Subject: Self-driving floor scrubber, 200 a year

Hello,

We clean clinics, shopping centres and stations, and we can't find enough staff. Please design us an autonomous floor scrubber robot. It finds its own way over hard, fairly level floors, scrubs them and picks the water up again while the public walks around it. We want a friendly figure with a head and a lit face, so that people notice it and let it pass.

It must go through 800 mm doorways, so keep it under 700 mm wide, 1,000 long and 1,250 high. It must turn round in dead-end aisles of 1.5 m. Ready for work it may weigh 150 kg. It should scrub a path of at least 420 mm at 0.9 m/s, dry a wider one, carry 18 litres of clean water and scrub for an hour on a charge. Some sites have ramps of 1 in 12.

It has to take the 230 mm disc brushes with a steel magnet plate that we stock, and charge from our 29.2 V, 30 A chargers.

There are stairs and loading docks, so it must stop short of an edge. It must also stop when it touches somebody, and its stop button has to work even if the computer has hung. People will lean on it: allow a forward push of 200 N at the head. With a flat battery, one person must be able to push it aside. Our cleaners change brushes, take off the squeegee and rinse the dirty-water side every day, without tools.

We aim at a works cost of 12,000 euros each, with no more than 80,000 euros of tooling for the whole machine. We would build it in our own sheet-metal and assembly shop. We have four fitters, and no machine that moulds large plastic parts.

Kind regards,
Head of Equipment

# The design

**Turning in a 1.5 m aisle**

The aisle settles the layout. With two driven wheels near the tail and one castor in front, a robot of about 885 mm has its nose some 760 ahead of the axle. The bumper's corner, 220 to the side, then sweeps a radius of 790, or a circle of 1.58 m. That fails. With the axle near the middle, the corner lies 537 ahead and sweeps √(537² + 220²) = 580, so the circle is 1.16 m. The price is a castor at each end, and supports in three rows rock over a change of slope.

So I spring the rear castor. Its wheel trails to 302 behind the axle, so at the foot of a 1 in 12 ramp it must rise 302/12 = 25 mm for the drive wheels to stay down. I give it 30. The spring (4 mm wire, 48 across, 4.6 N/mm) pushes with 265 N at rest and about 400 N at full travel.

I take 100 kg dry and 121 kg with water. The ramp asks 1,185 N/12 plus 2% rolling drag, or 123 N, which is 7.7 N m at each 250 mm wheel. Stopping from 1 m/s in 0.3 m asks about 200 N, or 12.6 N m. A 300 W motor with a 40:1 worm gearbox gives 26 N m, and at 75 rpm the robot does 0.98 m/s. A 1 N m spring brake on the motor holds about 40 N m at the wheel. It also holds the wheels of a dead robot, so a rod behind each gearbox pulls out a clutch for pushing by hand.

Each wheel shaft runs in two 6204 bearings, 22 apart. If the two wheels carry everything, each takes 590 N. The wheel's middle is 45 from the inner bearing, so the outer one bears 590 × 45/22 = 1.2 kN, which is little for a 6204.

**Brushes and squeegee**

One 230 mm brush is too narrow. Two, 236 apart, reach over 466, with 6 mm open between them. They hang under an aluminium channel on parallel links of 135 mm, and an actuator lifts them 45 mm. A self-locking screw fixed to the chassis would hold the deck at one height, and a dip in the floor would unload the bristles. So the actuator pushes off a sprung rocker: the spring sets the load, about 24 kg by my estimate, and the brushes float 16 mm each way. Each brush needs about 118 N × 0.35 × 0.09 m = 3.7 N m, and its gearmotor gives 4.5.

The squeegee's rear blade is 565 wide. Bolted to the chassis it would do on the straight. In a turn of 0.5 m radius, though, the outer brush reaches 813 from the turn's centre and a fixed blade only 804, which leaves a wet strip. I hang it on an arm that swings 20 degrees each way about the front castor's post, with a spring to centre it. Its own actuator lifts it. When down, its pin lies in a slot, so the squeegee follows the floor by weight and suction.

**Twenty litres under a fixed height**

The clean tank sits on the chassis and holds about 20 litres. Even for the 18 litres asked, a recovery tank that takes them all would need 236 mm of water over its plan of 315 x 242. Eight litres need 105. The extra 131 would lift the blower and the head, and bring the crown from 1,100 to 1,231. That is just within the limit, but a taller robot with ten litres more above 600 mm tips more easily. So I keep the small tank, and a pump returns the water through three filters. Dirty water on top has one more use: the tank drains to the floor through a hose without a pump.

Both tanks are rotomoulded polyethylene, because a mould for a hollow body is cheap at 200 a year. The roof of the upper one would sink under the blower's 17 kPa, so two welded rods prop it off the floor.

**Frame and skin for 80,000 euros of tooling**

Injection tools for covers of this size would use up the tooling money. The ten large covers are therefore vacuum-formed from 3 mm ABS and trimmed, and all but the black front cover are painted. This asks for shapes that leave a tool in one direction, and silver bands hide the seams between the side shells and the chest and back. Small fittings with awkward curves are printed, which needs no tool. The debris basket alone gets an injection mould, and a small one.

The frame suits the customer's shop: laser-cut, bent and welded S235, powder-coated. A tube frame would need many mitred joints and a jig to line up the axles. One bent channel, 388 wide and 4 thick, carries both wheel bearings in holes cut in one blank. Two 25 x 25 x 2.5 posts rise to the neck. The 200 N push, at worst on the crown at 1,100 high, bends them at the chassis with 200 × 834 = 167 N m, or 83 each. With a section modulus of 1,537 mm³ that is 54 MPa. The 5 mm neck plate is worked harder, because each half is twisted by 200 × 273/2 = 27 N m. Beside the post it is 46 wide, so the shear is 3 × 27,300/(46 × 5²) = 71 MPa, about half of what S235 bears. The same push can load the front castor, 418 ahead of the axle, with 200 × 1,100/418 = 526 N. At rest the rear castor's spring already loads it with up to 265 × 302/418 = 191 N, and with an empty tank the robot's own balance adds about 60 N by my estimate. That makes 777 N, or 79 kg, and the usual rubber-wheeled castor of this size is rated for 40. So this one has a polyamide wheel and a rating of 100 kg.

The bumper is a rubber safety edge on a rail. At full speed the robot holds ½ × 121 × 0.98² = 58 J. If the rubber gives 25 mm, the push is 2.3 kN on average, and twice that at the end if it stiffens evenly. An angle and a 20 mm box beam pass it to two arms, whose heels bear on blocks on the chassis. If one end of the bumper is hit, the robot partly turns away, and one arm takes about 1.5 kN by my estimate. I estimate 170 MPa in the beam at the average push, which needs a test. The peak would bring 340, and S235 yields at 235, so first the beam must get stronger or the rubber deeper.

**Power, wires and edges**

Eight lithium iron phosphate cells make 25.6 V and fill at 29.2 V, as the chargers want. At 60 Ah they hold 1,536 Wh. The battery lies low between the drives, on a tray that comes down from below. An actuator that stays stalled would overheat the circuit that drives it, and could start a fire. So each has a self-resetting fuse, which carries its running current of 3 A and trips below its stall current.

The stop button has two contacts. One drops the motor contactor. The other, in line with the safety edge, drops the brakes and the driver's enable. Neither passes through the computer. Drop sensors in the front corners see the floor 0.38 m ahead of the castor. The rear pair see only 0.08 m behind theirs, so reverse is held to 0.2 m/s.

The three main boards sit ahead of the tanks under a splash hood. Cables run down both sides of the tray and through grommets, with slack at the two lifts. The suction hose bows out ahead of the tanks, which gives it length for the squeegee's swing.

**Building and daily care**

The frame is welded and coated first. Then come the pumps and the rear castor, the deck's lift, the drives, the brush deck and the squeegee, the battery, the tanks, the electronics, the covers and the head. The front cover, the bumper and the brushes come last.

Each day the front module tips up 25 degrees on friction pivots, and the brushes pull off their magnets. Two knobs free the squeegee. Behind the rear door, a 110 mm hatch lets a hand into the recovery tank, and the debris basket lifts out.

**Check against the email**

- Size: met. Length is about 885 and height 1,100. Width is 625, and about 675 with the squeegee swung right out.
- Turning in 1.5 m: met, 1.16 m.
- Mass: 121 kg by estimate; to be weighed.
- Scrubbed path: 466 over both brushes, but 6 mm in the middle stay dirty unless the pressed bristles spread over them; to be tested. If they don't, the brushes must stand 12 mm closer, so that their bristles mesh and the path is 454, and the squeegee's arm must stop at 18 degrees to clear their motors. Dried path: met, 565.
- Speed: met on a clear, level floor, 0.98 m/s. Missed on ramps and near stairs, docks and people, where the controller keeps the robot below the 0.9 asked. The customer has yet to say whether that will do.
- Clean water: met, about 20 litres.
- One hour: 1,536 Wh / 1,200 W = 1.28 h by estimate. With every motor at its rating, about 1,600 W in all, a new battery lasts just under an hour; to be tested. An aged one at 80% lasts 1.02 h at 1,200 W, so a higher draw needs a larger one.
- Ramp: torque met; grip on a wet ramp to be tested. At its foot, with an empty tank, the drive wheels keep about 981 - 380 - 275 - 60 = 266 N, and 101 N of pull asks a grip of 0.38. If there is less, the rear spring must be softer.
- Stock brushes and chargers: met for 230 mm, 29.2 V and 30 A. Not shown for the brushes' pin holes and the chargers' plug; drivers and socket must be matched to samples.
- Stopping at edges: 0.3 m against 0.38 m of sight; to be tested on wet floors. With an empty tank the drive wheels must brake with 167 N. With the centre of mass about 300 up by estimate, that throws 167 × 300/418 = 120 N onto the front castor. The drive wheels then keep about 981 - 265 - 191 - 60 - 120 = 345 N, which asks a grip of 0.48. Where floors give less, the controller must go slower. Down a 1 in 12 ramp the slope takes 99 of the 200 N, and from full speed the stop would grow to 0.6 m. So on ramps and near stairs and docks, which it knows from its inertial unit and its map, the controller keeps the robot to 0.6 m/s. That takes 0.6 × 0.6² = 0.22 m.
- Stopping on touch: to be tested at the front bumper, 440 wide. Missed there at full speed, because the rubber gives 25 mm and stopping takes 0.3 m. So near people the controller slows the robot to 0.15 m/s, which takes 0.3 × 0.15² = 0.007 m and leaves 18 mm of the rubber for the brakes' delay. Down a 1 in 12 ramp, where the stop doubles, it slows to 0.1 m/s, which takes 0.6 × 0.1² = 0.006 m. Somebody who steps in too late for that is still hit faster. A deeper edge or a lower top speed among people must be worked out. Missed elsewhere, because the sides, the rear and the head feel no touch. Safety edges there and a switch under the head must stop it too, on a circuit that stays live while it backs off, within 700 mm of width.
- Stop button without the computer: met.
- Push at the head: to be tested. Posts, neck plate and front castor hold by the sums above. Still to be worked out are the spine over the castor and the chassis' 4 mm top, which the hose's window cuts open beside the posts.
- Pushing by hand: about 24 N on the level with both clutches out and the brushes up. If the battery dies while scrubbing, the brushes stay down and add about 235 × 0.35 = 82 N, and the squeegee drags too; to be tested.
- Daily care without tools: met at the squeegee and the dirty-water side. Missed at the brushes, because only friction holds up the raised front module, which by estimate loads its two pivots with 8 of the 10 N m that they hold. Worn pivots could drop it on a cleaner's hands. What has to be worked out is a catch that falls in by itself at 25 degrees, bears the 8 N m alone and opens with one hand from outside.
- Cost and tooling: not costed. Formed covers, printed fittings and a laser-cut frame serve them. Quotes, and the four fitters' hours for 200 a year, are needed before release.
- Lit face and finding its way: eyes, lidar, camera and computer are in the model. The software isn't, and both need a trial among people.

Weak spots, still to be put to the customer:

- The front castor is only 50 across, all that fits under the cover, and won't climb a square 10 mm sill. Its hard wheel is louder than rubber and may mark soft vinyl, which needs a trial.
- With the brushes down, the front castor carries little, so scrubbing uphill needs a trial. If it lifts, the deck must press less.
- Along a wall about 80 mm stays unscrubbed.
- If the filters clog, the recovery tank is full after 8 litres.

Open points, none of them in the model that follows:

- Before release: touch edges and head switch, catch, stronger beam or deeper rubber.
- After the bristle test: closer brushes, and the arm's stops to suit.

design.py (build123d, millimetres) builds the pieces and their assembly, and ends with product, the parts list, where each made piece names the folder of its shop programs. Its other words: bodies: what moves as one, the first standing still; joins: how the copies of a body hold; joints: a tree, each at 0 in the pose drawn; stops: copies that meet at the end of a range; loops: pins that close a linkage; couples: gears, screws, belts and cables; rolls: how it runs on the floor; springs: their two ends; cables: drawn only; order: each copy with the way it comes from, and how far; show: about six seconds of the product at work; along: threaded on before the wire is fixed; yearly: how many are made in a year; spec: the ratings, loads, sizes and flows of such a product; drives: what moves each axis; tools: tool points with their payload; unit: two parts of one bought reducer or screw. Part 1 of 6:

FILE: design.py
import math
from functools import cache

from build123d import *

# The origin lies on the floor under the middle of the drive axle; the robot faces -y, and its left side is +x.

UP, DOWN = (Align.CENTER, Align.CENTER, Align.MIN), (Align.CENTER, Align.CENTER, Align.MAX)
SIDES = (1, -1)  # left, right
CLEARANCE = {3: 3.4, 4: 4.5, 5: 5.5, 6: 6.6, 8: 9}  # ISO 273 medium

# ================================================================ sizes of the skin
WALL = 3  # formed covers
BOND, THIN_BOND = 0.2, 0.1  # glue lines
# Side outlines of the body from its middle outward, which guide a smooth curve: x, front, rear, bottom, top, widest height, fullness in front and behind, share of the pod's slant
BODY_ROWS = [
    (0, -292, 345, -420, 916, 380, 2.15, 2.5, 0),
    (58, -288, 339, -410, 915, 380, 2.15, 2.5, 0),
    (115, -280, 323, -390, 913, 380, 2.2, 2.5, 0),
    (163, -261, 296, -350, 910, 375, 2.2, 2.5, 0),
    (194, -241, 262, -290, 906, 360, 2.2, 2.55, 0),
    (213, -228, 229, -240, 898, 335, 2.2, 2.55, 0),
    (221, -219, 204, -200, 848, 300, 2.1, 2.35, 0.1),
    (228, -210, 189, -170, 710, 255, 2, 2.15, 0.3),
    (244, -199, 182, -125, 535, 215, 1.95, 2.05, 0.6),
    (268, -186, 179, -65, 424, 196, 2, 2, 0.9),
    (283, -177, 176, -15, 373, 188, 2, 2, 1),
    (288, -171, 171, 15, 357, 186, 2, 2, 1),
    (288, -160, 160, 26, 346, 186, 2, 2, 1),
    (288, -148, 148, 38, 334, 186, 2, 2, 1),
    (288, -136, 136, 50, 322, 186, 2, 2, 1),
]
POD_X, POD_Z = BODY_ROWS[-1][0], BODY_ROWS[-1][5]  # the flat face round each wheel
POD_TOE, POD_LEAN = 0.04, 0.05  # it runs in toward the front and the top
BACK_LEAN = 70  # the shoulders stand this far behind the belly
HIP_Z, WAIST_Z, WAIST = 360, 590, 28  # the flanks are drawn in between hip and shoulder
# Stations of the band's inner and outer edge, every 15 degrees from the rear hem over the shoulder to the belly
BAND_FROM, BAND_STEP = -30, 15
BAND_ROWS = [(3.2, 4.2), (3.2, 4.2), (3.2, 4.2), (3.25, 4.3), (3.4, 4.55), (3.6, 4.9), (3.85, 5.3), (4.15, 5.75), (4.45, 6), (4.6, 6.15), (4.15, 6), (3.05, 5.1), (2.45, 3.95), (2.05, 3.15), (1.8, 2.7), (1.8, 2.65), (1.8, 2.65)]
PANEL_LAP, SHELL_LAP = 0.25, 0.48  # where, across the band, the middle panels end and the side shells begin
CHEST_PULL, BACK_PULL = 27, 20  # degrees above level at which these panels leave their tools
BAND_PULL = 14  # the bands leave theirs this far toward the front, so that the router leaves no thin edge on the belly
TOP_SEAM = 90  # angle at which chest and back meet, under the head
GAP_TOP, GAP_SIDE_Y, HEM_Z = 253, -226, 100  # the lidar's gap over the front module, and the rear hem
HEM = [(-400, GAP_TOP), (GAP_SIDE_Y, GAP_TOP), (GAP_SIDE_Y, 124), (-175, 112), (-125, 62), (-60, 18), (130, 18), (250, HEM_Z), (400, HEM_Z)]
ROUTER_R = 6  # least inside corner of a trimmed edge
NECK_D, NECK_SLOT, NECK_TOP, NECK_SCREW_Z = 50, 54, 927, 918
COLLAR_W, COLLAR_FRONT, COLLAR_REAR, COLLAR_D = 104, -58, 112, 66
BUTTON_AT, SLOT_AT = 139.5, 159  # angles on the chest's middle line
BEZEL_D, BADGE_W, BADGE_RISE, BADGE_R, BEZEL_PLUG_D = 132, 88, 112, 26, 116
HOLLOW_D, HOLLOW_FLOOR_D, HOLLOW_DEPTH, BEZEL_FLOOR = 110, 88, 12, 3
CAP_AF, CAP_H, CAP_GAP, BUTTON_TRAVEL = 64, 9, 3, 2
BEZEL_LIP_D, BEZEL_LIP, CAP_FIELD = 118, 1.5, (42, 1)  # the raised ring round the hollow; width and depth of the cap's sunken field
SWITCH_D, SWITCH_PLUNGER_D = 19, 13  # 19 mm panel switch
SLOT_L, SLOT_W, SLOT_FRAME, SLOT_DEPTH, WINDOW_T = 88, 22, 8, 6, 2
LAMP_AT, LAMP_L, LAMP_W, LAMP_TILT, LAMP_DEPTH = (6.6, 74), 164, 52, 4, 10
FLANK_SONAR_AT, SONAR_D = (7.6, 50), 20
RING_D, RING_BORE, RING_T = 330, 298, 6
DISC_D, DISC_T, DISC_STEP_D, GROOVE_W, GROOVE_TOP, GROOVE_END, GROOVE_DEPTH = 304, 8, 292, 16, 132, -8, 3
CLIP_R, CLIP_ANGLES, CLIP_HOLE, CLIP_DEPTH = 122, (0, 180, 270), 8, 6
DISC_EDGE, POD_POCKET = 1, (14, 4)
POD_SCREW_Y, POD_SCREW_UP, POD_LEAD_AT, POD_LEAD_D = 55, 111, (0, 147), 8
DOOR_W, DOOR_LOW, DOOR_HIGH, DOOR_R, DOOR_LAP = 268, -15, 56, 45, 13  # width, angles of its edges
STOP_AT, MAIN_SWITCH_AT, CHARGE_AT, PANEL_HOLE = (0, 61), (-1.1, 61), (-2.1, 61), 22.3  # 22 mm panel devices, above the door and all water
CATCH_AT, GRIP_AT, REAR_SONAR_AT = (-1.9, 20), (-1.8, 29), (2.4, -16.5)
EXHAUST_AT, EXHAUST_HOLE, DUCT_D, DUCT_WALL, LOUVRE_PITCH = (-0.55, 42.6), (76, 68), 60, 2, 12
# Cooling air comes in through the door, the lidar's gap and the hem, and a fan draws it out at the top: 45 m3/h carry off 180 W at 12 K
VENT_AT, VENT_L, VENT_W, VENT_PITCH, VENTS = (0, 3), 160, 14, 26, 4
FAN_AT, FAN_W, FAN_T, FAN_PITCH, FAN_DROP, FAN_HOLE, FAN_HOLE_PITCH = (1.9, 74), 80, 25, 71.5, 26, 9, 11.5  # 80 mm fan under a grille in the back panel
HINGE_W, HINGE_KNUCKLE, HINGE_R, HINGE_LEAF, HINGE_BORE, DOOR_OPEN = 240, 180, 7, 48, 8.4, 110
HINGE_AT, HINGE_LEAN = (146, 312, 500), 3.5  # the axis leans forward, so the open door rests past centre on its stop

# Head: sections from the face backward, which guide a smooth curve: y, half width, depth below and height above its middle
HEAD_Z, CHIN_Z, FACE_Y = 1004, 938, -181
HEAD_ROWS = [(-212, 180, 62, 52), (-181, 205, 67, 67), (-135, 225, 69, 86), (-47, 238, 70, 99), (61, 233, 69, 97), (159, 200, 61, 82), (226, 138, 44, 57), (258, 66, 22, 27), (265, 30, 10, 12), (266, 9, 3, 4)]
VISOR_W, VISOR_H, VISOR_T, VISOR_LAP, RIM_T, RIM_BEVEL, RIM_EDGE = 362, 108, 2, 5, 10, 7, 4
EYE_X, EYE_Z, DOT_PITCH, DOT_D, EYE_DOTS, DIFFUSER = 81, 1008, 7, 6, 7, 72
EYE_SQUARE, EYE_SEAM = 64, 0.5  # each eye has a square window of its own in the visor
DOT_PLAY = 0.6  # of the lens' pegs in the window's holes, as ISO 273 medium
HEAD_SCREW_R, HEAD_BORE, GRILLE_Y, GRILLE_R, GRILLE_D = 30, 25, -112, 10, 5  # under the chin
DOME_SCREW_AT, DOME_BLOCK = (3.5, 192), (30, 60, 48)  # station and angle of the screws that hold the dome

# Front cover: height, half width, front, corner radius
COVER_ROWS = [(20, 264, -498, 85), (172, 250, -472, 80), (205, 220, -448, 55)]
COVER_REAR, COVER_BLEND = -235, 14
PLATEAU_W, PLATEAU_FRONT, PLATEAU_R, PLATEAU_H = 312, -430, 76, 12
SONAR_Z, SONAR_PITCH, CORNER_SONAR_TURN, CORNER_SONAR_Z = 126, 112, 20, 136
RECESS_TURN, RECESS_Z, RECESS_RIM_D, RECESS_RIM_T, RECESS_D, RECESS_HOLE = 40, 96, 50, 3, 24, 44  # the ringed recess in each corner
DROP_DIP, DROP_SPLAY, DROP_DEPTH = 15, 12, 10  # a drop sensor looks out of it, at the floor 380 ahead of the castor and outside the tyre's track
COVER_SCREW_Y, COVER_SCREW_Z = -267, 152
BUMPER_L, BUMPER_Z, BUMPER_H, BUMPER_REACH, RAIL_T, BUMPER_SCREWS = 440, 29, 26, 32, 6, (-165, -60, 60, 165)

# ================================================================ sizes of what the skin hides
PLATE, THIN = 4, 3  # steel sheet, bent with an inside radius of its thickness
CHASSIS_IN, TOP_Z, CHASSIS_FRONT, CHASSIS_REAR = 190, 266, -222, 235
CHASSIS_OUT, UNDER_TOP = CHASSIS_IN + PLATE, TOP_Z - PLATE
HEEL_Y, HEEL_Z, BUMP_STOP = -228, 90, (10, 20, 16)  # the front module's heels bear on two blocks, 90 under its pivots
CHASSIS_SIDE = [
    (CHASSIS_FRONT, TOP_Z), (CHASSIS_FRONT, 201), (-246, 201), (-254, 194), (-297, 194), (-297, 170), (-212, 152), (-212, 122), (HEEL_Y, HEEL_Z + 20), (HEEL_Y, HEEL_Z - 4), (-200, HEEL_Z - 4),
    (-178, 100), (-168, 114), (-92, 114), (-52, 70), (60, 70), (220, 87), (CHASSIS_REAR, 112), (CHASSIS_REAR, TOP_Z),
]
ROOF_X = (-140, 50)  # the chassis' top runs on under the clean tank, as a roof over the battery's plug and fuses
HOSE_WINDOW_W, HOSE_WINDOW_Y = 256, -128
LEAD_HOLE_D, TOP_LEAD, SIDE_LEADS, POWER_LEAD, POWER_LEAD_D = 26, (152, -201), [(160, 152), (-95, 200)], (100, 162), 42
GROMMET_LIP, GROMMET_BEAD = 2, 0.6  # a small grommet is pushed in, and holds by a bead
EARS, EAR_L, EAR_H = 100, 26, 36  # pairs of ears that take the panels' blocks
BELLY_SCREW, CHEST_SCREW, NAPE_SCREW = (-249, 286), (-89, 805), (127, 849)
TAIL_SCREW_X, TAIL_SCREW_Y, TAIL_BLOCK_H, BLOCK_PILOT, BLOCK_PILOT_DEPTH = 36, 310, 20, 3.4, 16
CROSS_W, CROSS_H, CROSS_WALL, CROSS_Y, SPINE_Z = 40, 25, 2, -230, 176
SPINE_W, SPINE_H, SPINE_NOSE, BAR_W = 76, 22, -459, 26
# The front module tips up about the cross tube's middle for a change of brushes, and stays up on two friction pivots
FLIP_Z, FLIP, FLIP_PIN, FLIP_PIVOT, COVER_ARM_X = SPINE_Z + CROSS_H / 2, 25, (-285, 182), (12, 14, 20), CHASSIS_OUT + 1  # pivot: in the chassis, in the arm, length
APRON_GAP, APRON_TOP, APRON_REAR, CASTOR_NOTCH = 4, 72, -462, (48, 54)
BEAM, BEAM_WALL, BEAM_Y, RIB_X = 20, 2.5, -468, 72  # box section along the apron, and the ribs that tie the apron to it
DROP_D, DROP_L, DROP_FLANGE = 18, 32, (22, 4)
TAB_AT, TAB_DIP, TAB_BEND, TAB_W, TAB_FOOT, TAB_REACH = (226, 102), 32, 53, 30, 20, 22  # the rear drop sensors look out under the hem, at the floor 80 behind the castor
TRAY_IN, TRAY_OUT, TRAY_Z, TRAY_FRONT, TRAY_REAR, REAR_WALL_Z = 88, 112, 37, -48, 202, 126
TRAY_BOLTS = [(x * 103, y * 100) for x in SIDES for y in SIDES]
REAR_LEAD = (-140, 166)
POST, POST_WALL, POST_X, POST_Y, NECK_PLATE_Z, NECK_T, NECK_WALL = 25, 2.5, 150, -60, 825, 5, 3
GUSSET_X, GUSSET_L, GUSSET_H, RIVET_HEAD = 156, 56, 80, 1
POST_OUT, POST_REAR = POST_X + POST / 2, POST_Y + POST / 2
POST_SEAT = POST_OUT + RIVET_HEAD  # straps and tray bear on the heads of the posts' rivet nuts
SHELL_CLIP_X, SHELL_CLIP_Z, SHELL_BLOCK = POST_OUT + WALL - POST_WALL, 714, 24
BRACKET_W, BRACKET_FOOT, BRACKET_H = 150, 108, 48
SHELL_STAYS, SHELL_STAY, BUFFER = [(-142, 126), (140, 112)], (14, 72, 30), (16, 12, 8, 28)  # stay: across, long, depth of its thread; buffer: across, high, stud, its length

# Drives
WHEEL_D, WHEEL_W, WHEEL_X, AXLE_D, GEAR_RATIO = 250, 50, 246, 20, 40
AXLE_Z = WHEEL_D / 2
GEARBOX_W, GEARBOX_L, WORM_DROP, DRIVE_PCD, MOTOR_D, MOTOR_L, BRAKE_L, ENCODER_L = 76, 100, 40, 76, 74, 100, 29, 16
GEARBOX_X = CHASSIS_IN - GEARBOX_W / 2
CLUTCH_X, CLUTCH_Z, CLUTCH_ROD, CLUTCH_KNOB_Y, CLUTCH_PULL = 28, 140, 6, 222, 12  # the freewheel's rod fits either side of the gearbox
BEARING_D, BEARING_W, INNER_RING_D, BEARING_GAP = 47, 14, 28.6, 8  # 6204
HOUSING_FLANGE_D, HOUSING_FLANGE_T, HOUSING_D, HOUSING_SPIGOT_D, HOUSING_SPIGOT, HOUSING_L = 96, 10, 60, 56, 3, 50
SEAL_SHAFT_D, SEAL_W, CLIP47_T, CLIP47_GROOVE, CLIP20_T, CLIP20_GROOVE = 30, 7, 1.75, 49.5, 1.2, 19  # DIN 3760, DIN 472, DIN 471
BEARINGS_L = 2 * BEARING_W + BEARING_GAP
SHAFT_IN, SHAFT_COLLAR, HUB_L = -70, 52, 26  # measured from the chassis' outer face
WHEEL_KEYS = [(6, 32, -36), (6, 22, SHAFT_COLLAR + 14.5)]  # DIN 6885, form A in the gearbox and form B in the wheel: width, length, middle

# Castors: wheel, tread, height, trail, head, stem, its length
FRONT_CASTOR, REAR_CASTOR = (50, 18, 70, 22, 36, 10, 15), (75, 25, 100, 30, 44, 12, 25)
PIVOT_Y, REAR_CASTOR_Y, JOURNAL_D, JOURNAL_PLAY = -440, 272, 20, 0.06
BIG_BUSH = (20, 23, 16.5, 30, 1.5)  # bore, seat, length, flange, its thickness
TUBE_BUSH, LINK_BUSH = (12, 14, 12, 20, 1), (8, 10, 5.5, 15, 1)
BLOCK_W, BLOCK_L, HUB_Z, HUB_H = 38, 32, 101.5, 66
GUIDE_D, GUIDE_Z, GUIDE_H, GUIDE_PLATE, GUIDE_PLATE_Z = 35, 140, 82, 52, (180, 214)
# At the foot of a 1 in 10 ramp the rear castor must rise 30 mm for the drive wheels to stay down; its spring then goes from 270 N to 400 N
SEAT_FLANGE, PLUNGER_TRAVEL, CASTOR_SPRING = 3, 30, (4, 48, 6.5, 135)  # wire, outside, active coils, free length
PLAY, TAP_RUN = 0.2, 6  # end float of the pivots; depth of a tapped hole beyond its stud
COATED_PLAY = 0.5  # end float at each face of a coated plate: room for 0.07 of powder a face, and for plate 0.2 over its size

# Brush deck
BRUSH_D, BRUSH_X, BRUSH_Y, BRISTLE_H, BRUSH_H = 230, 118, -325, 24, 40
DECK_Z, DECK_FRONT, DECK_REAR, DECK_LIFT = 62, -385, -256, 45
LINK_T, LINK_W, PIN_D, PIN_HOLE, CLIP_GROOVE, CLIP_T = 5, 20, 8, 8.2, 6, 0.7  # DIN 6799
DECK_LINK, DECK_PIVOT_Y, DECK_PIVOT_Z, DECK_LINK_GAP = 135, -190, 147, 34
DECK_SWING = math.degrees(math.asin(DECK_LIFT / 2 / DECK_LINK))
DECK_PIN_Y, DECK_PIN_Z = DECK_PIVOT_Y - DECK_LINK * math.cos(math.radians(DECK_SWING)), DECK_PIVOT_Z - DECK_LIFT / 2
LINK_SHIM = LINK_BUSH[4] + COATED_PLAY
DECK_LINK_X = CHASSIS_IN - LINK_SHIM - LINK_T / 2
DECK_HALF = CHASSIS_IN - 2 * LINK_SHIM - LINK_T
TORQUE_D, TORQUE_WALL, ARM_HUB, LEVER_L, LEVER_X = 20, 3.5, 31, 100, 167
# The deck's actuator pushes off a sprung rocker. Run right out, it holds the rocker half way through its swing: the brushes bear 24 kg, and float 16 mm up and down
ROCKER_Y, ROCKER_Z, ROCKER_PIN, ROCKER_TAIL, ROCKER_SWING, ROCKER_HORN = -18, 250, 36, 64, 40, 16
DECK_SPRING, DECK_ANCHOR, HOOK_EYE, ROCKER_TOE = (2.3, 19, 21, 82), (-145, 184), (4, 12), 4  # the eye: its hole and its width
BRUSH_MOTOR_D, BRUSH_MOTOR_H, BRUSH_PCD, BRUSH_SHAFT_D, BRUSH_KEY = 90, 80, 76, 16, (5, 20)
DRIVER_D, DRIVER_T, DRIVER_BOSS_D, DRIVER_LOW, DRIVER_HIGH, DRIVER_R, MAGNET = 108, 8, 36, 34, 60, 42, (12, 3)
NOZZLE_AT = (150, -270)
RAM_RET, RAM_STROKE, RAM_EYE, RAM_FORK, RAM_OFF, RAM_SLOT = 130, 45, 18, 24, 33, PLATE + 2 * COATED_PLAY  # both lifts run from one end switch to the other
RAM_NECK, RAM_GEARS, RAM_MOTOR = 22, 50, 88  # from the rear pin to the gear case, to its end, and to the motor's
LUG_GAP = RAM_SLOT + PLAY  # the rocker's two lugs are welded against a packer of this thickness

# Squeegee; places along the swing arm are measured back from its pivot
SWING, SQUEEGEE_LIFT, SQUEEGEE_LINK, ARM_PIN_R, ARM_PIN_Z, SQUEEGEE_LINK_GAP = 20, 35, 60, 275, 111.5, 28
SQUEEGEE_SWING = math.degrees(math.asin(SQUEEGEE_LIFT / 2 / SQUEEGEE_LINK))
MOUNT_PIN_R, MOUNT_PIN_Z = ARM_PIN_R + SQUEEGEE_LINK * math.cos(math.radians(SQUEEGEE_SWING)), ARM_PIN_Z - SQUEEGEE_LIFT / 2
ARM_TOP, MAST_FRONT, MAST_REAR, MAST_TOP, RAM_R, RAM_FOOT_R, LUG_H = 134, 286, 298, 254, 326, 310, 14  # the mast stands clear of the torque tube ahead of it and of the actuator's gear case behind it
ARM_SIDE = [(-12, 106), (30, 106), (50, 114), (258, 114), (264, 72), (287, 72), (MAST_REAR, 120), (MAST_REAR, MAST_TOP), (MAST_FRONT, MAST_TOP), (MAST_FRONT, ARM_TOP), (46, ARM_TOP), (16, 162), (-12, 162)]
CHEEK_OUT = BLOCK_W / 2 + PLATE
SQUEEGEE_LINK_X = CHEEK_OUT + LINK_SHIM + LINK_T / 2
# The swing spring pulls 80 N, and 116 N at a stop: 1.3 N m at 5 degrees and 6.4 N m at 20, against 0.7 to 1 N m of friction with the squeegee lifted
PEG_FOOT, PEG_TENON, PEG_R, ANCHOR_R, SWING_SPRING = 14, 8, 90, 180, (2.2, 17, 18, 66)
SPRING_Z = (ARM_TOP + PLATE + SPINE_Z) / 2
STOP_W, STOP_LOW, TIE_R = 25, 124, (196, 256)
BLADE_FLARE, SQUEEGEE_FLOAT, SLOT_LOW = 3, 14, 11  # the blades bend until the end wheels land; the actuator's pin lies in a slot of this length, from this height
BLADE_H, BLADE_T, WALL_LOW, STRAP_T, STRAP_W = 41, 3, 12, 1.5, 16
STRAP_Z = BLADE_H / 2  # so a worn blade is turned over, and wears on all four edges
REAR_R, REAR_ARC, FRONT_R, FRONT_ARC, FRONT_SHIFT = 373, 48, 433, 40.5, -87  # faces of the suction chamber, and half their angles
REAR_SCREWS, FRONT_SCREWS = (-45, -27, -9, 9, 27, 45), (-36, -22, -8, 8, 22, 36)
NOTCH_W, NOTCH_H, NOTCHES = 6, 8, 9
CARRIER_Z, CARRIER_HALF, OUTLET_R, OUTLET_D, OUTLET_TOP = BLADE_H + PLATE, 291, 360, 32, 100
KNOB_R, KNOB_TURN, MOUNT_W, MOUNT_GAP, OUTLET_GASKET = 360, 22, 32, 1.6, (26, 40, 2.5)  # the gasket is squeezed by a third, down to the studs' washers
END_SEAL_AT, END_SEAL_T, END_SEAL_FIT = 46.5, 10, 0.6
ROLLER_D, ROLLER_W, ROLLER_R, ROLLER_AXLE, ROLLER_HOLE, KNOB_STUD = 40, 15.6, 212, 8, 6.2, (6, 20)
ROLLER_Z, ROLLER_SET = ROLLER_D / 2 + BLADE_FLARE, 3.5  # the end wheels slide in upright slots, which sets how far the blades bend

# Water
TANK_WALL, TANK_EDGE, TANK_CORNER, TANK_GROOVE, HOOP_W, HOOP_T = 6, 10, 70, 4, 25, 2
STRAP_PAD, PAD_FIT, STRAP_PULL = (100, 20, 6), 4, 10  # the tanks may come out 1% off: foam pads take up their width, and slots in the straps their length
TANK_HALF = POST_SEAT - PAD_FIT + TANK_GROOVE
CLEAN_TANK, DIRTY_TANK = (TOP_Z, 490, 285, 378), (490, 715, 207, 660)  # bottom, top, rear, height of the strap
SUMP_X, SUMP_W, SUMP_FRONT, SUMP_DEPTH, SUMP_R, SUMP_ROOM = -60, 60, 140, 28, 16, 4  # the recovery tank's sump hangs in a channel of the clean tank
FILLER_AT, FILLER_D, RETURN_AT, OUTLET_AT, PORT_D = (74, 241), 48, (-138, 212), (110, 224), 14
FILLER_NECK_D, FILLER_H, OVERFLOW_D, OVERFLOW_Z, OVERFLOW_L, OVERFLOW_TURN = 56, 36, 12, 22, 40, 14
HATCH_AT, HATCH_BORE, HATCH_D, HATCH_H, HATCH_SEAL = (-24, 570), 110, 124, 18, (2.5, 2)  # the hand hole behind the door; its seal, free and squeezed
BLOWER_AT, BLOWER_D, BLOWER_H, BLOWER_HOLE, FLOAT_D, BLOWER_PCD, GASKET_T, RIVET_NUT_D = (-62, 34), 116, 92, 58, 50, 132, 3, 7
BLOWER_GASKET, GASKET_FIT = (60, 80, 10), 7  # a foam ring, squeezed 30% down to the spacers: 220 N, or 2 MPa behind each rivet nut
FOAM_FIT = 2.1  # suction squeezes the basket's foam gasket 30%
BLOWER_SPACER = (5.3, 10, GASKET_FIT - RIVET_HEAD)
CAGE_L, CAGE_LAP, CAGE_WALL, CAGE_DRAIN_D, CAGE_SLOTS, CUP_DRAFT, BLOWER_MOUTH = 77, 10, 3, 20, (36, 2.5, 3, 4), 1.5, 36  # slots: count, width, rows, ring between the rows
STANDPIPE_BORE, STANDPIPE_IN, STANDPIPE_OUT = 30, 15, 54  # in still air the ball shuts its foot with the water at z = 652, 12 under the inlet; suction draws it shut sooner
DIRTY_FULL_Z = 605  # the level switch trips before the running blower draws the ball shut
SPOOL_D, SPOOL_H, SPOOL_GROOVE, CAGE_BARB = 54, 12, (26.2, 4, 7), 0.6  # the cage snaps onto the standpipe's foot
STAYS, STAY_D = [(25, 50), (-66, 122)], 25  # between floor and roof of the recovery tank, against the vacuum
LID_AT, BASKET_D, BASKET_L, INLET_Z, INLET_D, ELBOW_Y = (70, 140), 92, 84, 680, 38, -88
DRAIN_AT, DRAIN_D, DRAW_AT, LEVEL_X, FULL_AT = (SUMP_X, 487), 25, (-84, 514), -120, (-90, 468)
HOSE_Y, HOSE_LOW, DRAIN_DROP, DRAIN_SPLAY = 304, 244, 34, 21  # the drain hose hangs in a loop behind the clean tank
SUCTION_BOW = (-78, -72, 370)  # the suction hose bows out ahead of the tanks, and gives that slack to the squeegee's swing
CUFF_X, CUFF_Y, CUFF_D, HOLDER_X, HOLDER_W, HOLDER_Z = 92, 258, 29, 62, 36, DIRTY_TANK[3] + 14
FILTER_X, FILTER_SCREW, FILTER_PITCH, FILTER_D = -58, 28, 52, 48
PUMP_Y, PUMP_Z, PUMP_W, PUMP_L, PUMP_SCREW, PUMP_BARB = 118, 215, 56, 112, 30, 10
PUMP_X = CHASSIS_IN - PUMP_W / 2
VALVE_AT, STRAINER_AT, FUSE_AT, GUARD_AT = (26, 208), (114, 200), (-114, 222), (-58, 186)

# Electrics
BATTERY = (170, 240, 200)
BATTERY_SCREWS = [(x * 60, y * 90) for x in SIDES for y in SIDES]
BATTERY_Y = (TRAY_FRONT + TRAY_REAR) / 2
PLUG_AT, PLUG, PLUG_IN, PLUG_POLES = (-58, 222), (46, 21, 64), 22, 22  # 120 A two-pole battery connector: width, height, length; how far it goes in; pitch
LIDAR_Y, LIDAR_D, LIDAR_H, LIDAR_PITCH = -203, 70, 40, 42
PANEL_Y, PANEL_T, PANEL_LOW, PANEL_HIGH, PANEL_SCREW_Z = -137, 2, 272, 700, (325, 620)
HOOD_Y, HOOD_T, HOOD_HALF, HOOD_LOW, HOOD_HIGH, HOOD_LIP, HOOD_SCREW_X = -205, 1.5, 140, 298, 660, 24, 110
HOOD_PIN_X = 60  # two more clinch standoffs serve as pins, which bring the hood back to its place, and with it the camera
BOARD_T, BOARD_INSET, STANDOFF_H, STANDOFF_D = 1.6, 5, 8, 4.2
POWER_BOARD, CLEANING_BOARD, SAFETY_BOARD, EYE_BOARD = (120, 90), (120, 90), (120, 100), (76, 68)
BOARD_PLACES = [(POWER_BOARD, (-70, 460)), (CLEANING_BOARD, (70, 460)), (SAFETY_BOARD, (70, 563))]
# Keyed sockets on the boards, from each board's middle
POWER_PLUGS = {"supply": (-30, -36), "computer": (-28, 38), "safety": (32, 38), "left lights": (30, -38), "right lights": (0, 38), "fan": (16, 38)}
CLEANING_PLUGS = {
    "supply": (0, -36), "left brush": (32, -36), "right brush": (-32, -36), "deck lift": (53, -6), "squeegee lift": (-53, -6),
    "left pump": (53, 12), "right pump": (-53, 12), "valve": (38, 38), "blower": (20, 39), "control": (-16, 38),
}
SAFETY_PLUGS = {
    "supply": (-42, -44), "control": (-12, -44), "enable": (2, -44), "left brake": (20, -44), "right brake": (38, -44), "bus": (-54, -10), "contactor": (-54, 10), "pilot": (-54, 28),
    "edge": (54, -30), "left front": (54, -12), "left rear": (54, 8), "stop": (54, 28),
    "button": (43, 44), "left flank": (29, 44), "levels": (14, 44), "right flank": (-1, 44), "right rear": (-18, 44), "right front": (-38, 44),
}
EYE_PLUG, EYE_WINDOW, CAMERA_LEAD = (0, -29), (22, 12), (-65, 12)  # on the board's back; its window in the carrier; place and size of the hole in the hood
# Bought units on the tray: width, height, depth, and where they sit; each takes two M4 screws from behind
CONTACTOR, WHEEL_DRIVER, COMPUTER, IMU = (56, 60, 52, -100, 352), (160, 84, 34, 50, 355), (120, 110, 44, -70, 585), (44, 26, 14, 70, 632)
FUSE_HOLDER = (48, 26, 26)
TRAY_UNITS = [CONTACTOR, WHEEL_DRIVER, COMPUTER, IMU, (*FUSE_HOLDER, -110, 398), (*FUSE_HOLDER, -58, 398)]
CAMERA, SPEAKER, SPEAKER_EAR, SPEAKER_STUD = (90, 25, 25), (56, 56, 24), 3, 34
CAMERA_TILT, CAMERA_AT, BRACKET_RISE, CAMERA_SCREW_Z = 15, (0, 8, -16), 28, 630  # it looks down through the slot, and sees the floor from 0.6 m ahead of the bumper
STUD_D, SHORT_STUD, FILTER_STUD = 4, 12, 15  # flush-head clinch studs
CARRIER_T, CARRIER_Y, CARRIER_W, CARRIER_FOOT, CARRIER_WINGS = 1.5, -160, 250, 84, (968, 1046)
SPIGOT_FLANGE_D, SPIGOT_L, HEAD_PLATE, HEAD_PLATE_Y = 76, 28, (158, 256), -42


# ================================================================ the skin's surfaces
def blend(rows, s):
    """The row at station s of the smooth curve that the given rows guide."""
    k = min(int(s), len(rows) - 2)
    t = s - k
    pick = lambda i: rows[i] if 0 <= i < len(rows) else [2 * a - b for a, b in (zip(rows[0], rows[1]) if i < 0 else zip(rows[-1], rows[-2]))]
    weights = ((1 - t) ** 3, 3 * t**3 - 6 * t * t + 4, -3 * t**3 + 3 * t * t + 3 * t + 1, t**3)
    return [sum(w * v for w, v in zip(weights, column)) / 6 for column in zip(*(pick(k + i) for i in (-1, 0, 1, 2)))]


def body_point(s, angle):
    """A point of the body: s is the station, negative on the right; the angle runs from the back over the top."""
    rows = [(-BODY_ROWS[1][0], *BODY_ROWS[1][1:]), *BODY_ROWS]
    x, front, rear, low, high, mid, n_front, n_rear, slant = blend(rows, abs(s) + 1)
    back, up = math.cos(math.radians(angle)), math.sin(math.radians(angle))
    n = n_front + (n_rear - n_front) * (1 + back) / 2
    r = (abs(back) ** n + abs(up) ** n) ** (-1 / n)
    y, z = (front + rear) / 2 + (rear - front) / 2 * r * back, mid + (high - mid if up > 0 else mid - low) * r * up
    y += BACK_LEAN * (max(z - HIP_Z, 0) / (BODY_ROWS[0][4] - HIP_Z)) ** 3
    x -= WAIST * (x / BODY_ROWS[7][0]) ** 2 * math.sin(math.pi / 2 * min(max((z - HIP_Z) / (WAIST_Z - HIP_Z), 0), 2)) ** 2
    return Vector(math.copysign(1, s) * (x + slant * (POD_TOE * y - POD_LEAN * (z - POD_Z))), y, z)


def head_point(s, angle):
    y, half, below, above = blend(HEAD_ROWS, s)
    up = math.sin(math.radians(angle))
    return Vector(-half * math.cos(math.radians(angle)), y, HEAD_Z + up * (below + (above - below) * (1 + up) / 2))


def normal(point, s, angle):
    return (point(s, angle + 0.5) - point(s, angle - 0.5)).cross(point(s + 0.02, angle) - point(s - 0.02, angle)).normalized()


def lofted(point, stations, proud, axis, count=48):
    """The solid through closed rings of a surface, standing proud of it by so much, with flat ends."""
    rings = []
    for s in stations:
        ring = [point(s, a) + normal(point, s, a) * proud for a in (270 + 360 * k / count for k in range(count))]
        if s in (stations[0], stations[-1]) and not (point is body_point and abs(s) > 12):
            level = sum(p.dot(axis) for p in ring) / count
            ring = [p + axis * (level - p.dot(axis)) for p in ring]
        rings.append(Wire([Edge.make_spline(ring, periodic=True, parameters=list(range(count + 1)))]))
    return Solid.make_loft(rings)


@cache
def trunk(proud=0):
    return lofted(body_point, [k / 3 for k in range(-37, 38)], proud, Axis.X.direction)


@cache
def flank(proud=0):
    """The left half of the body."""
    return lofted(body_point, [k / 3 for k in range(38)], proud, Axis.X.direction)


@cache
def head(proud=0):
    return lofted(head_point, [k / 4 for k in range(1, 36)], proud, Axis.Y.direction)


def skin(s, angle, proud=0):
    return body_point(s, angle) + normal(body_point, s, angle) * proud


def facing(origin, way):
    """The plane through a point that looks along a way, with its y upward."""
    return Plane(origin, x_dir=Vector(0, 0, 1).cross(Vector(way)), z_dir=way)


def on_skin(s, angle, proud=0):
    return facing(skin(s, angle, proud), normal(body_point, s, angle))


def on_pod(side):
    return facing((side * POD_X, 0, POD_Z), (side, -POD_TOE, POD_LEAN))


def band_station(angle, across):
    inner, outer = blend(BAND_ROWS, (angle - BAND_FROM) / BAND_STEP)
    return inner + (outer - inner) * across


def angle_at(s, z, low, high):
    """The angle between low and high at which a station passes the height z."""
    for _ in range(24):
        half = (low + high) / 2
        low, high = (half, high) if (body_point(s, half).Z > z) == (body_point(s, low).Z > z) else (low, half)
    return low


def spread(first, last, count):
    return [first + (last - first) * k / (count - 1) for k in range(count)]


def seen(plane, points):
    return [tuple(plane.to_local_coords(p))[:2] for p in points]


CHEST_VIEW = facing((0, 0, 0), Vector(0, -1, 0).rotate(Axis.X, -CHEST_PULL))
BACK_VIEW = facing((0, 0, 0), Vector(0, 1, 0).rotate(Axis.X, BACK_PULL))
BAND_VIEWS = [facing((0, 0, 0), Vector(s, 0, 0).rotate(Axis.Z, -s * BAND_PULL)) for s in SIDES]
BUTTON = facing(skin(0, BUTTON_AT), CHEST_VIEW.z_dir)
SLOT = on_skin(0, SLOT_AT)
LAMP = Plane(skin(*LAMP_AT), x_dir=Vector(0, 1, 0).rotate(Axis.X, LAMP_TILT), z_dir=(1, 0, 0))


def side_outline(across, proud, view=Plane.YZ, hem_line=HEM):
    """Seen from the left: all that lies within a line along the band, and above the hem."""
    with BuildSketch(view) as outline:
        with BuildLine():
            arch = seen(view, [skin(band_station(a, across), a, proud) for a in spread(-28, 208, 49)])
            for k in range(0, len(arch) - 1, 2):
                ThreePointArc(arch[k : k + 3])
            Polyline(arch[-1], (-100, -50), (100, -50), arch[0])
        make_face()
        with BuildLine():
            hem = FilletPolyline(hem_line, radius=ROUTER_R)
            Polyline(hem @ 1, (hem_line[-1][0], 1000), (hem_line[0][0], 1000), hem @ 0)
        make_face(mode=Mode.INTERSECT)
    return outline.sketch


def panel_outline(view, top, hem_z, low, high):
    """A middle panel as its tool sees it: from the top seam down to its hem, and out to under both bands."""
    foot_s = band_station((low + high) / 2, PANEL_LAP)
    foot = angle_at(foot_s, hem_z, low, high)
    edge = [(band_station(a, PANEL_LAP), a) for a in spread(top, foot, 21)]
    seam = [(s, top) for s in spread(-edge[0][0], edge[0][0], 19)]
    hem = [(s, angle_at(s, hem_z, low, high)) for s in spread(-edge[-1][0], edge[-1][0], 9)[1:-1]]
    other = [(-s, a) for s, a in edge]
    with BuildSketch(view) as outline:
        with BuildLine():
            for run in (seam, edge, [other[-1], *hem, edge[-1]], other):
                Spline(seen(view, [skin(s, a, -WALL) for s, a in run]))
        make_face()
    return outline.sketch


def chest_outline():
    return panel_outline(CHEST_VIEW, TOP_SEAM + 0.1, GAP_TOP, 180, 200)


def back_outline():
    return panel_outline(BACK_VIEW, TOP_SEAM - 0.1, HEM_Z, -29, -15)


def door_outline(less=0):
    (_, low), (_, high) = seen(BACK_VIEW, [skin(0, DOOR_LOW), skin(0, DOOR_HIGH)])
    with BuildSketch(BACK_VIEW) as outline:
        with Locations((0, (low + high) / 2)):
            RectangleRounded(DOOR_W - 2 * less, high - low - 2 * less, DOOR_R - less)
    return outline.sketch


def mitred(points, by):
    """A polyline moved square to itself, to its left."""
    ways = [(Vector(b) - Vector(a)).normalized() for a, b in zip(points, points[1:])]
    lefts = [Vector(-w.Y, w.X) for w in (ways[0], *ways, ways[-1])]
    return [tuple(Vector(p) + (a + b) * (by / (1 + a.dot(b))))[:2] for p, a, b in zip(points, lefts, lefts[1:])]


@cache
def cover_body(inset=0):
    """The front cover as a solid that runs on past its rim and its rear edge."""
    (z0, *first), (z1, *second) = COVER_ROWS[:2]
    rows = [(z0 - 10, *(a - (b - a) * 10 / (z1 - z0) for a, b in zip(first, second))), *COVER_ROWS[1:], (COVER_ROWS[-1][0], 0, 0, 0)]
    sides, fronts = mitred([(r[1], r[0]) for r in rows], inset), mitred([(-r[2], r[0]) for r in rows], inset)
    top = sides[2][1]
    with BuildPart() as cover:
        for (half, z), (front, _), row in zip(sides[:3], fronts, rows):
            with BuildSketch(Plane.XY.offset(z)):
                with Locations((0, -front / 2)):
                    RectangleRounded(2 * half, front, row[3] - (row[1] - half))
        loft(ruled=True)
        fillet([e for e in cover.edges() if e.bounding_box().size.Z < 0.01 and e.center().Z > z0], COVER_BLEND - inset)
        foot = inset * math.tan(math.radians(22.5))
        with BuildSketch(Plane.XY.offset(top)):
            with Locations((0, (PLATEAU_FRONT - 60) / 2)):
                RectangleRounded(PLATEAU_W - 2 * foot, -PLATEAU_FRONT - 60 - 2 * foot, PLATEAU_R - foot)
        extrude(amount=PLATEAU_H, taper=45)
        fillet(cover.edges().group_by(Axis.Z)[-1], COVER_BLEND - inset)
    return cover.part


def on_cover(side, turn, z, along=0):
    """The plane on the cover's wall: turn is 0 on its side and 90 on its front; along is the y on its side and the x on its front."""
    way = Vector(side * math.cos(math.radians(turn)), -math.sin(math.radians(turn)), 0)
    low, high = (Vector(side * (half - r), front + r, level) + way * r for level, half, front, r in COVER_ROWS[:2])
    point, level_way = low + (high - low) * ((z - low.Z) / (high.Z - low.Z)), Vector(0, 0, 1).cross(way)
    if turn in (0, 90):
        point = Vector(point.X, along, z) if turn == 0 else Vector(along, point.Y, z)
    return facing(point, level_way.cross(high - low))


COVER_SONARS = [*(on_cover(1, 90, SONAR_Z, k * SONAR_PITCH) for k in (-1, 0, 1)), *(on_cover(s, CORNER_SONAR_TURN, CORNER_SONAR_Z) for s in SIDES)]
COVER_SCREWS = [on_cover(s, 0, COVER_SCREW_Z, COVER_SCREW_Y) for s in SIDES]
RECESSES = [on_cover(s, RECESS_TURN, RECESS_Z) for s in SIDES]
FRONT_DROPS = [facing(recess.offset(-WALL).origin, Vector(0, -1, 0).rotate(Axis.X, DROP_DIP).rotate(Axis.Z, s * DROP_SPLAY)).offset(-DROP_DEPTH) for s, recess in zip(SIDES, RECESSES)]
BUMPER = on_cover(1, 90, BUMPER_Z)
BUMPER_SCREW_SEATS = [on_cover(1, 90, BUMPER_Z, x) for x in BUMPER_SCREWS]
BUMPER_LEAD, BUMPER_LEAD_D, APRON_LEAD_D = on_cover(1, 90, BUMPER_Z, 110), 6, 10
CLIP_PLACES = [(CLIP_R * math.cos(math.radians(a)), CLIP_R * math.sin(math.radians(a))) for a in CLIP_ANGLES]
POD_SCREWS = [(s * POD_SCREW_Y, POD_SCREW_UP) for s in SIDES]
COVER_HOLES = [*((p, SONAR_D) for p in COVER_SONARS), *((p, CLEARANCE[5]) for p in (*COVER_SCREWS, *BUMPER_SCREW_SEATS)), (BUMPER_LEAD, BUMPER_LEAD_D), *((p, RECESS_HOLE) for p in RECESSES)]
STOP, MAIN_SWITCH, CHARGE = (on_skin(*place) for place in (STOP_AT, MAIN_SWITCH_AT, CHARGE_AT))
REAR_SONARS = [on_skin(s * REAR_SONAR_AT[0], REAR_SONAR_AT[1]) for s in SIDES]
FAN = on_skin(*FAN_AT)
FAN_GRILLE = [((i + j / 2) * FAN_HOLE_PITCH, j * FAN_HOLE_PITCH * math.sin(math.pi / 3)) for i in range(-3, 4) for j in range(-3, 4) if abs(i + j) <= 3]
BACK_HOLES = [*((plane, PANEL_HOLE) for plane in (STOP, MAIN_SWITCH, CHARGE)), *((plane, SONAR_D) for plane in REAR_SONARS), *((FAN.shift_origin(FAN.from_local_coords(p)), FAN_HOLE) for p in FAN_GRILLE)]
FLANK_SONARS = [on_skin(s * FLANK_SONAR_AT[0], FLANK_SONAR_AT[1]) for s in SIDES]


def shell_holes(side=1):
    """Where a side shell is drilled, and how wide."""
    in_pod = [*((p, CLIP_HOLE) for p in CLIP_PLACES), *((p, CLEARANCE[5]) for p in POD_SCREWS), (POD_LEAD_AT, POD_LEAD_D)]
    return [*((on_pod(side).shift_origin(on_pod(side).from_local_coords(p)), d) for p, d in in_pod), (FLANK_SONARS[side < 0], SONAR_D)]


def drills(holes, length=24):
    return [Solid.make_cylinder(d / 2, length, plane.offset(-length / 2)) for plane, d in holes]


def as_formed(part, view):
    """A panel as it lies on its tool."""
    with BuildPart() as turned:
        add(view.to_local_coords(part))
    return turned.part


def mirrored(part):
    """The right-hand piece of a pair."""
    with BuildPart() as other:
        add(mirror(part, Plane.YZ, mode=Mode.PRIVATE))
    return other.part


# ================================================================ covers
@cache
def make_left_shell():
    with BuildPart() as shell:
        extrude(side_outline(SHELL_LAP, -WALL), amount=350, dir=(1, 0, 0))
        add(flank(), mode=Mode.INTERSECT)
        add(flank(-WALL), mode=Mode.SUBTRACT)
        with BuildSketch(LAMP):  # window of the shoulder light
            SlotOverall(LAMP_L * 0.7, LAMP_W / 2)
        extrude(amount=30, both=True, mode=Mode.SUBTRACT)
        add(drills(shell_holes()), mode=Mode.SUBTRACT)
    return shell.part


def make_right_shell():
    return mirrored(make_left_shell())

@cache
def make_left_band():
    view, ends = BAND_VIEWS[0].offset(60), [HEM[0], (0, GAP_TOP), (0, HEM_Z), HEM[-1]]
    with BuildPart() as band:
        extrude(side_outline(0, BOND, view, ends) - side_outline(1, BOND, view, ends), amount=300, dir=view.z_dir)
        add(flank(BOND + WALL), mode=Mode.INTERSECT)
        add(flank(BOND), mode=Mode.SUBTRACT)
    return as_formed(band.part, BAND_VIEWS[0])


def make_right_band():
    return mirrored(make_left_band())


def make_chest_panel():
    neck_front = seen(CHEST_VIEW, [Vector(0, -NECK_SLOT / 2, skin(0, 111).Z - 2 * WALL)])[0][1]
    with BuildPart() as chest:
        extrude(chest_outline().moved(Pos(CHEST_VIEW.z_dir * 300)), amount=400, dir=CHEST_VIEW.z_dir)
        add(trunk(), mode=Mode.INTERSECT)
        add(trunk(-WALL), mode=Mode.SUBTRACT)
        with BuildSketch(CHEST_VIEW):
            with Locations((0, neck_front)):  # slot for the neck, under the collar
                RectangleRounded(NECK_SLOT, 200, 2 * ROUTER_R, align=(Align.CENTER, Align.MIN))
            with Locations(seen(CHEST_VIEW, [BUTTON.origin])):
                Circle(BEZEL_PLUG_D / 2 + 0.5)
            with Locations(seen(CHEST_VIEW, [SLOT.origin])):
                SlotOverall(SLOT_L + SLOT_FRAME, SLOT_W + SLOT_FRAME)
        extrude(amount=700, mode=Mode.SUBTRACT)
    return as_formed(chest.part, CHEST_VIEW)


def make_back_panel():
    with BuildPart() as back:
        extrude(back_outline().moved(Pos(BACK_VIEW.z_dir * 270)), amount=450, dir=BACK_VIEW.z_dir)
        add(trunk(), mode=Mode.INTERSECT)
        add(trunk(-WALL), mode=Mode.SUBTRACT)
        extrude(door_outline(DOOR_LAP), amount=700, dir=BACK_VIEW.z_dir, mode=Mode.SUBTRACT)
        add(drills(BACK_HOLES), mode=Mode.SUBTRACT)
    return as_formed(back.part, BACK_VIEW)


def make_rear_door():
    with BuildPart() as door:
        extrude(door_outline().moved(Pos(BACK_VIEW.z_dir * 350)), amount=300, dir=BACK_VIEW.z_dir)
        add(trunk(BOND + WALL), mode=Mode.INTERSECT)
        add(trunk(BOND), mode=Mode.SUBTRACT)
        with BuildSketch(BACK_VIEW), Locations(seen(BACK_VIEW, [skin(*EXHAUST_AT)])):  # the blower's exhaust comes out here
            SlotOverall(*EXHAUST_HOLE, rotation=90)
        extrude(amount=700, mode=Mode.SUBTRACT)
        with BuildSketch(BACK_VIEW), Locations(seen(BACK_VIEW, [skin(*VENT_AT)])), GridLocations(0, VENT_PITCH, 1, VENTS):  # and cooling air goes in here
            SlotOverall(VENT_L, VENT_W)
        extrude(amount=700, mode=Mode.SUBTRACT)
    return as_formed(door.part, BACK_VIEW)


def make_front_cover():
    with BuildPart() as cover:
        add(cover_body())
        add(cover_body(WALL), mode=Mode.SUBTRACT)
        split(bisect_by=Plane.XY.offset(COVER_ROWS[0][0]))
        split(bisect_by=Plane.XZ.offset(-COVER_REAR))
        add(drills(COVER_HOLES), mode=Mode.SUBTRACT)
    return cover.part


@cache
def make_left_sensor_bezel():
    """A ring on the cover's corner, round a slanting recess whose floor aims the drop sensor."""
    recess, floor = RECESSES[0], FRONT_DROPS[0]
    with BuildPart() as bezel:
        with Locations(recess):
            Cylinder(RECESS_RIM_D / 2, 30)
        add(cover_body(-THIN_BOND), mode=Mode.SUBTRACT)
        with Locations(recess.offset(-WALL - 2)):  # its plug in the cover
            Cylinder(RECESS_HOLE / 2 - 0.3, 15, align=UP)
        with Locations(floor.offset(-THIN)):
            Cylinder(RECESS_D / 2 + 2, DROP_DEPTH + 12, align=UP)
        add(cover_body(-BOND - RECESS_RIM_T), mode=Mode.INTERSECT)
        with Locations(floor):
            Cylinder(RECESS_D / 2, 60, align=UP, mode=Mode.SUBTRACT)
            Cylinder(DROP_D / 2 + 0.2, 2 * THIN, mode=Mode.SUBTRACT)
        with Locations(floor.offset(-THIN)):  # room for the sensor's nut
            Cylinder(RECESS_D / 2 + 2.5, 30, align=DOWN, mode=Mode.SUBTRACT)
    return bezel.part


def make_right_sensor_bezel():
    return mirrored(make_left_sensor_bezel())


def make_bumper_rail():
    with BuildPart() as rail:
        Box(BUMPER_L, BUMPER_H - 1, RAIL_T, align=UP)
        with Locations([(x, 0) for x in BUMPER_SCREWS]):
            Hole(5 / 2)
        with Locations((BUMPER_LEAD.origin.X, 0)):
            Hole(BUMPER_LEAD_D / 2)
    return rail.part


def make_safety_edge():
    with BuildPart() as edge:
        with BuildSketch(Plane.YZ) as lip:
            Polygon((BUMPER_H / 2, 0), (-2, BUMPER_REACH), (-BUMPER_H / 2 - 4, BUMPER_REACH), (-BUMPER_H / 2, 0), align=None)
            fillet(lip.vertices().group_by(Axis.Y)[-1], 5)
            with Locations((-3, BUMPER_REACH / 2)):  # the switching chamber
                Circle(7, mode=Mode.SUBTRACT)
        extrude(amount=BUMPER_L / 2, both=True)
    return edge.part


def make_light_ring():
    with BuildPart() as ring:
        Cylinder(RING_D / 2, RING_T, align=UP)
        Hole(RING_BORE / 2)
    return ring.part


def make_wheel_cover():
    with BuildPart() as disc:
        Cylinder(DISC_STEP_D / 2, RING_T, align=UP)  # the light strip lies round this step
        with Locations((0, 0, RING_T)):
            Cylinder(DISC_D / 2, DISC_T - RING_T, align=UP)
        chamfer(disc.edges().group_by(Axis.Z)[-1], DISC_EDGE)
        with BuildSketch(Plane.XY.offset(DISC_T)):
            SlotCenterPoint((0, (GROOVE_TOP + GROOVE_END) / 2), (0, GROOVE_TOP), GROOVE_W)
        extrude(amount=-GROOVE_DEPTH, mode=Mode.SUBTRACT)
        with Locations(POD_SCREWS):  # room for the shell's screw heads
            Cylinder(POD_POCKET[0] / 2, POD_POCKET[1], align=UP, mode=Mode.SUBTRACT)
        with Locations(CLIP_PLACES):
            Cylinder(CLIP_HOLE / 2, CLIP_DEPTH, align=UP, mode=Mode.SUBTRACT)
    return disc.part


@cache
def make_left_shoulder_light():
    with BuildPart() as lens:
        with BuildSketch(LAMP):
            Ellipse(LAMP_L / 2, LAMP_W / 2)
        extrude(amount=30, both=True)
        add(flank(THIN_BOND), mode=Mode.SUBTRACT)
        with BuildSketch(LAMP.offset(-LAMP_DEPTH)):  # light guide through the shell
            SlotOverall(LAMP_L * 0.7 - 2, LAMP_W / 2 - 2)
        extrude(amount=30)
        add(flank(BOND + 2), mode=Mode.INTERSECT)
    return lens.part


def make_right_shoulder_light():
    return mirrored(make_left_shoulder_light())


def make_button_bezel():
    floor = BUTTON.offset(-HOLLOW_DEPTH)
    with BuildPart() as bezel:
        with BuildSketch(BUTTON):  # the badge plate rises from the ring
            Circle(BEZEL_D / 2)
            Polygon((-BEZEL_D / 2 + 1, 11), (BEZEL_D / 2 - 1, 11), (BADGE_W / 2, BADGE_RISE), (-BADGE_W / 2, BADGE_RISE), align=None)
            fillet(vertices().group_by(Axis.Y)[-1], BADGE_R)
        extrude(amount=50, both=True)
        add(trunk(BOND), mode=Mode.SUBTRACT)
        with BuildSketch(floor.offset(-BEZEL_FLOOR)):
            Circle(BEZEL_PLUG_D / 2)
        extrude(amount=40)
        add(trunk(BOND + 2), mode=Mode.INTERSECT)
        with BuildPart():
            with Locations(floor):
                Cylinder(BEZEL_LIP_D / 2, 40, align=UP)
            add(trunk(BOND + 2 + BEZEL_LIP), mode=Mode.INTERSECT)
            add(trunk(BOND + 1.5), mode=Mode.SUBTRACT)
        with Locations(floor):
            Cone(HOLLOW_FLOOR_D / 2, HOLLOW_D - HOLLOW_FLOOR_D / 2, 2 * HOLLOW_DEPTH, align=UP, mode=Mode.SUBTRACT)
            Cylinder(SWITCH_D / 2 + 0.2, 20, mode=Mode.SUBTRACT)
    return bezel.part


def make_button_cap():
    with BuildPart() as cap:
        for z, across in ((0, CAP_AF), (CAP_H - 3, CAP_AF), (CAP_H, CAP_AF - 14)):
            with BuildSketch(Plane.XY.offset(z)):
                RegularPolygon(across / 2, 6, major_radius=False, rotation=30)
        loft(ruled=True)
        with BuildSketch(Plane.XY.offset(CAP_H)):
            RegularPolygon(CAP_FIELD[0] / 2, 6, major_radius=False, rotation=30)
        extrude(amount=-CAP_FIELD[1], mode=Mode.SUBTRACT)
        Cylinder(SWITCH_D / 2 + 3, 2, align=UP, mode=Mode.SUBTRACT)  # clears the switch's rim
        Cylinder(SWITCH_PLUNGER_D / 2 + 0.2, 4, align=UP, mode=Mode.SUBTRACT)
    return cap.part


def make_slot_frame():
    with BuildPart() as frame:
        with BuildSketch(SLOT):
            SlotOverall(SLOT_L + 2 * SLOT_FRAME, SLOT_W + 2 * SLOT_FRAME)
        extrude(amount=15, both=True)
        add(trunk(BOND), mode=Mode.SUBTRACT)
        with BuildSketch(SLOT.offset(-SLOT_DEPTH)):
            SlotOverall(SLOT_L + 4, SLOT_W + 4)
        extrude(amount=15)
        add(trunk(BOND + 1.5), mode=Mode.INTERSECT)
        with BuildSketch(SLOT):
            SlotOverall(SLOT_L, SLOT_W)
        extrude(amount=15, both=True, mode=Mode.SUBTRACT)
    return frame.part


def make_slot_window():
    with BuildPart() as window:
        with BuildSketch():
            SlotOverall(SLOT_L + 4, SLOT_W + 4)
        extrude(amount=WINDOW_T)
    return window.part


def make_neck_collar():
    with BuildPart() as collar:
        with BuildSketch(Plane.XY.offset(860)):  # a saddle that covers the slot in the chest panel
            with Locations((0, (COLLAR_FRONT + COLLAR_REAR) / 2)):
                SlotOverall(COLLAR_REAR - COLLAR_FRONT, COLLAR_W, rotation=90)
        extrude(amount=80)
        add(trunk(BOND + WALL), mode=Mode.INTERSECT)
        with BuildSketch(Plane.XZ):
            with BuildLine():
                Polyline((COLLAR_D / 2, NECK_TOP), (0, NECK_TOP), (0, 880), (COLLAR_W / 2 - 2, 880))
                RadiusArc((COLLAR_W / 2 - 2, 880), (COLLAR_D / 2, NECK_SCREW_Z - 7), 40)
                Line((COLLAR_D / 2, NECK_SCREW_Z - 7), (COLLAR_D / 2, NECK_TOP))
            make_face()
        revolve(axis=Axis.Z)
        add(trunk(BOND), mode=Mode.SUBTRACT)
        with Locations((0, 0, NECK_TOP)):
            Cylinder(NECK_D / 2 + 0.4, 80, align=DOWN, mode=Mode.SUBTRACT)
        with Locations(Plane.YZ * Pos(0, NECK_SCREW_Z)):
            Cylinder(CLEARANCE[5] / 2, COLLAR_W, mode=Mode.SUBTRACT)
    return collar.part


def panel_block(y0, y1, z0, z1):
    """A block between the frame's ears whose outer face follows the inside of the skin."""
    with BuildPart() as block:
        with Locations((0, (y0 + y1) / 2, (z0 + z1) / 2)):
            Box(EARS - 0.4, y1 - y0, z1 - z0)
        add(trunk(-WALL - BOND), mode=Mode.INTERSECT)
    return block.part


def eared_block(screw, *limits):
    with BuildPart() as block:
        add(panel_block(*limits))
        with Locations([Plane((s * EARS / 2, *screw), z_dir=(-s, 0, 0)) for s in SIDES]):
            Cylinder(BLOCK_PILOT / 2, BLOCK_PILOT_DEPTH, align=UP, mode=Mode.SUBTRACT)
    return block.part


def make_belly_block():
    return eared_block(BELLY_SCREW, -320, BELLY_SCREW[0] + 8, BELLY_SCREW[1] - 10, BELLY_SCREW[1] + 10)


def make_chest_block():
    return eared_block(CHEST_SCREW, -200, CHEST_SCREW[0] + 8, CHEST_SCREW[1] - 10, CHEST_SCREW[1] + 10)


def make_nape_block():
    return eared_block(NAPE_SCREW, NAPE_SCREW[0] - 9, NAPE_SCREW[0] + 9, NAPE_SCREW[1] - 8, 950)


def make_tail_block():
    with BuildPart() as block:
        add(panel_block(TAIL_SCREW_Y - 8, 380, GUIDE_PLATE_Z[0] - TAIL_BLOCK_H, GUIDE_PLATE_Z[0]))
        with Locations([(s * TAIL_SCREW_X, TAIL_SCREW_Y, GUIDE_PLATE_Z[0]) for s in SIDES]):
            Hole(CLEARANCE[4] / 2)
    return block.part


FAN_SCREWS = [(x * FAN_PITCH / 2, y * FAN_PITCH / 2) for x in SIDES for y in SIDES]


def make_fan_shroud():
    """Bonded under the grille, it leads the fan's air out and nowhere else."""
    with BuildPart() as shroud:
        with BuildSketch(FAN.offset(-FAN_DROP)):
            RectangleRounded(FAN_W + 4, FAN_W + 4, 6)
            Circle(FAN_W / 2 - 0.5, mode=Mode.SUBTRACT)
        extrude(amount=FAN_DROP)
        add(trunk(-WALL - BOND), mode=Mode.INTERSECT)
        with Locations(FAN.offset(-FAN_DROP)), Locations(FAN_SCREWS):
            Cylinder(BLOCK_PILOT / 2, BLOCK_PILOT_DEPTH - 2, align=UP, mode=Mode.SUBTRACT)
    return shroud.part


# Across the hinge, x points away from the skin and y toward the door
HINGE_WAY = Vector(0, 0, 1).rotate(Axis.X, HINGE_LEAN)
HINGE = Plane(HINGE_AT, x_dir=Vector(1, 2, 0).rotate(Axis.X, HINGE_LEAN), z_dir=HINGE_WAY)
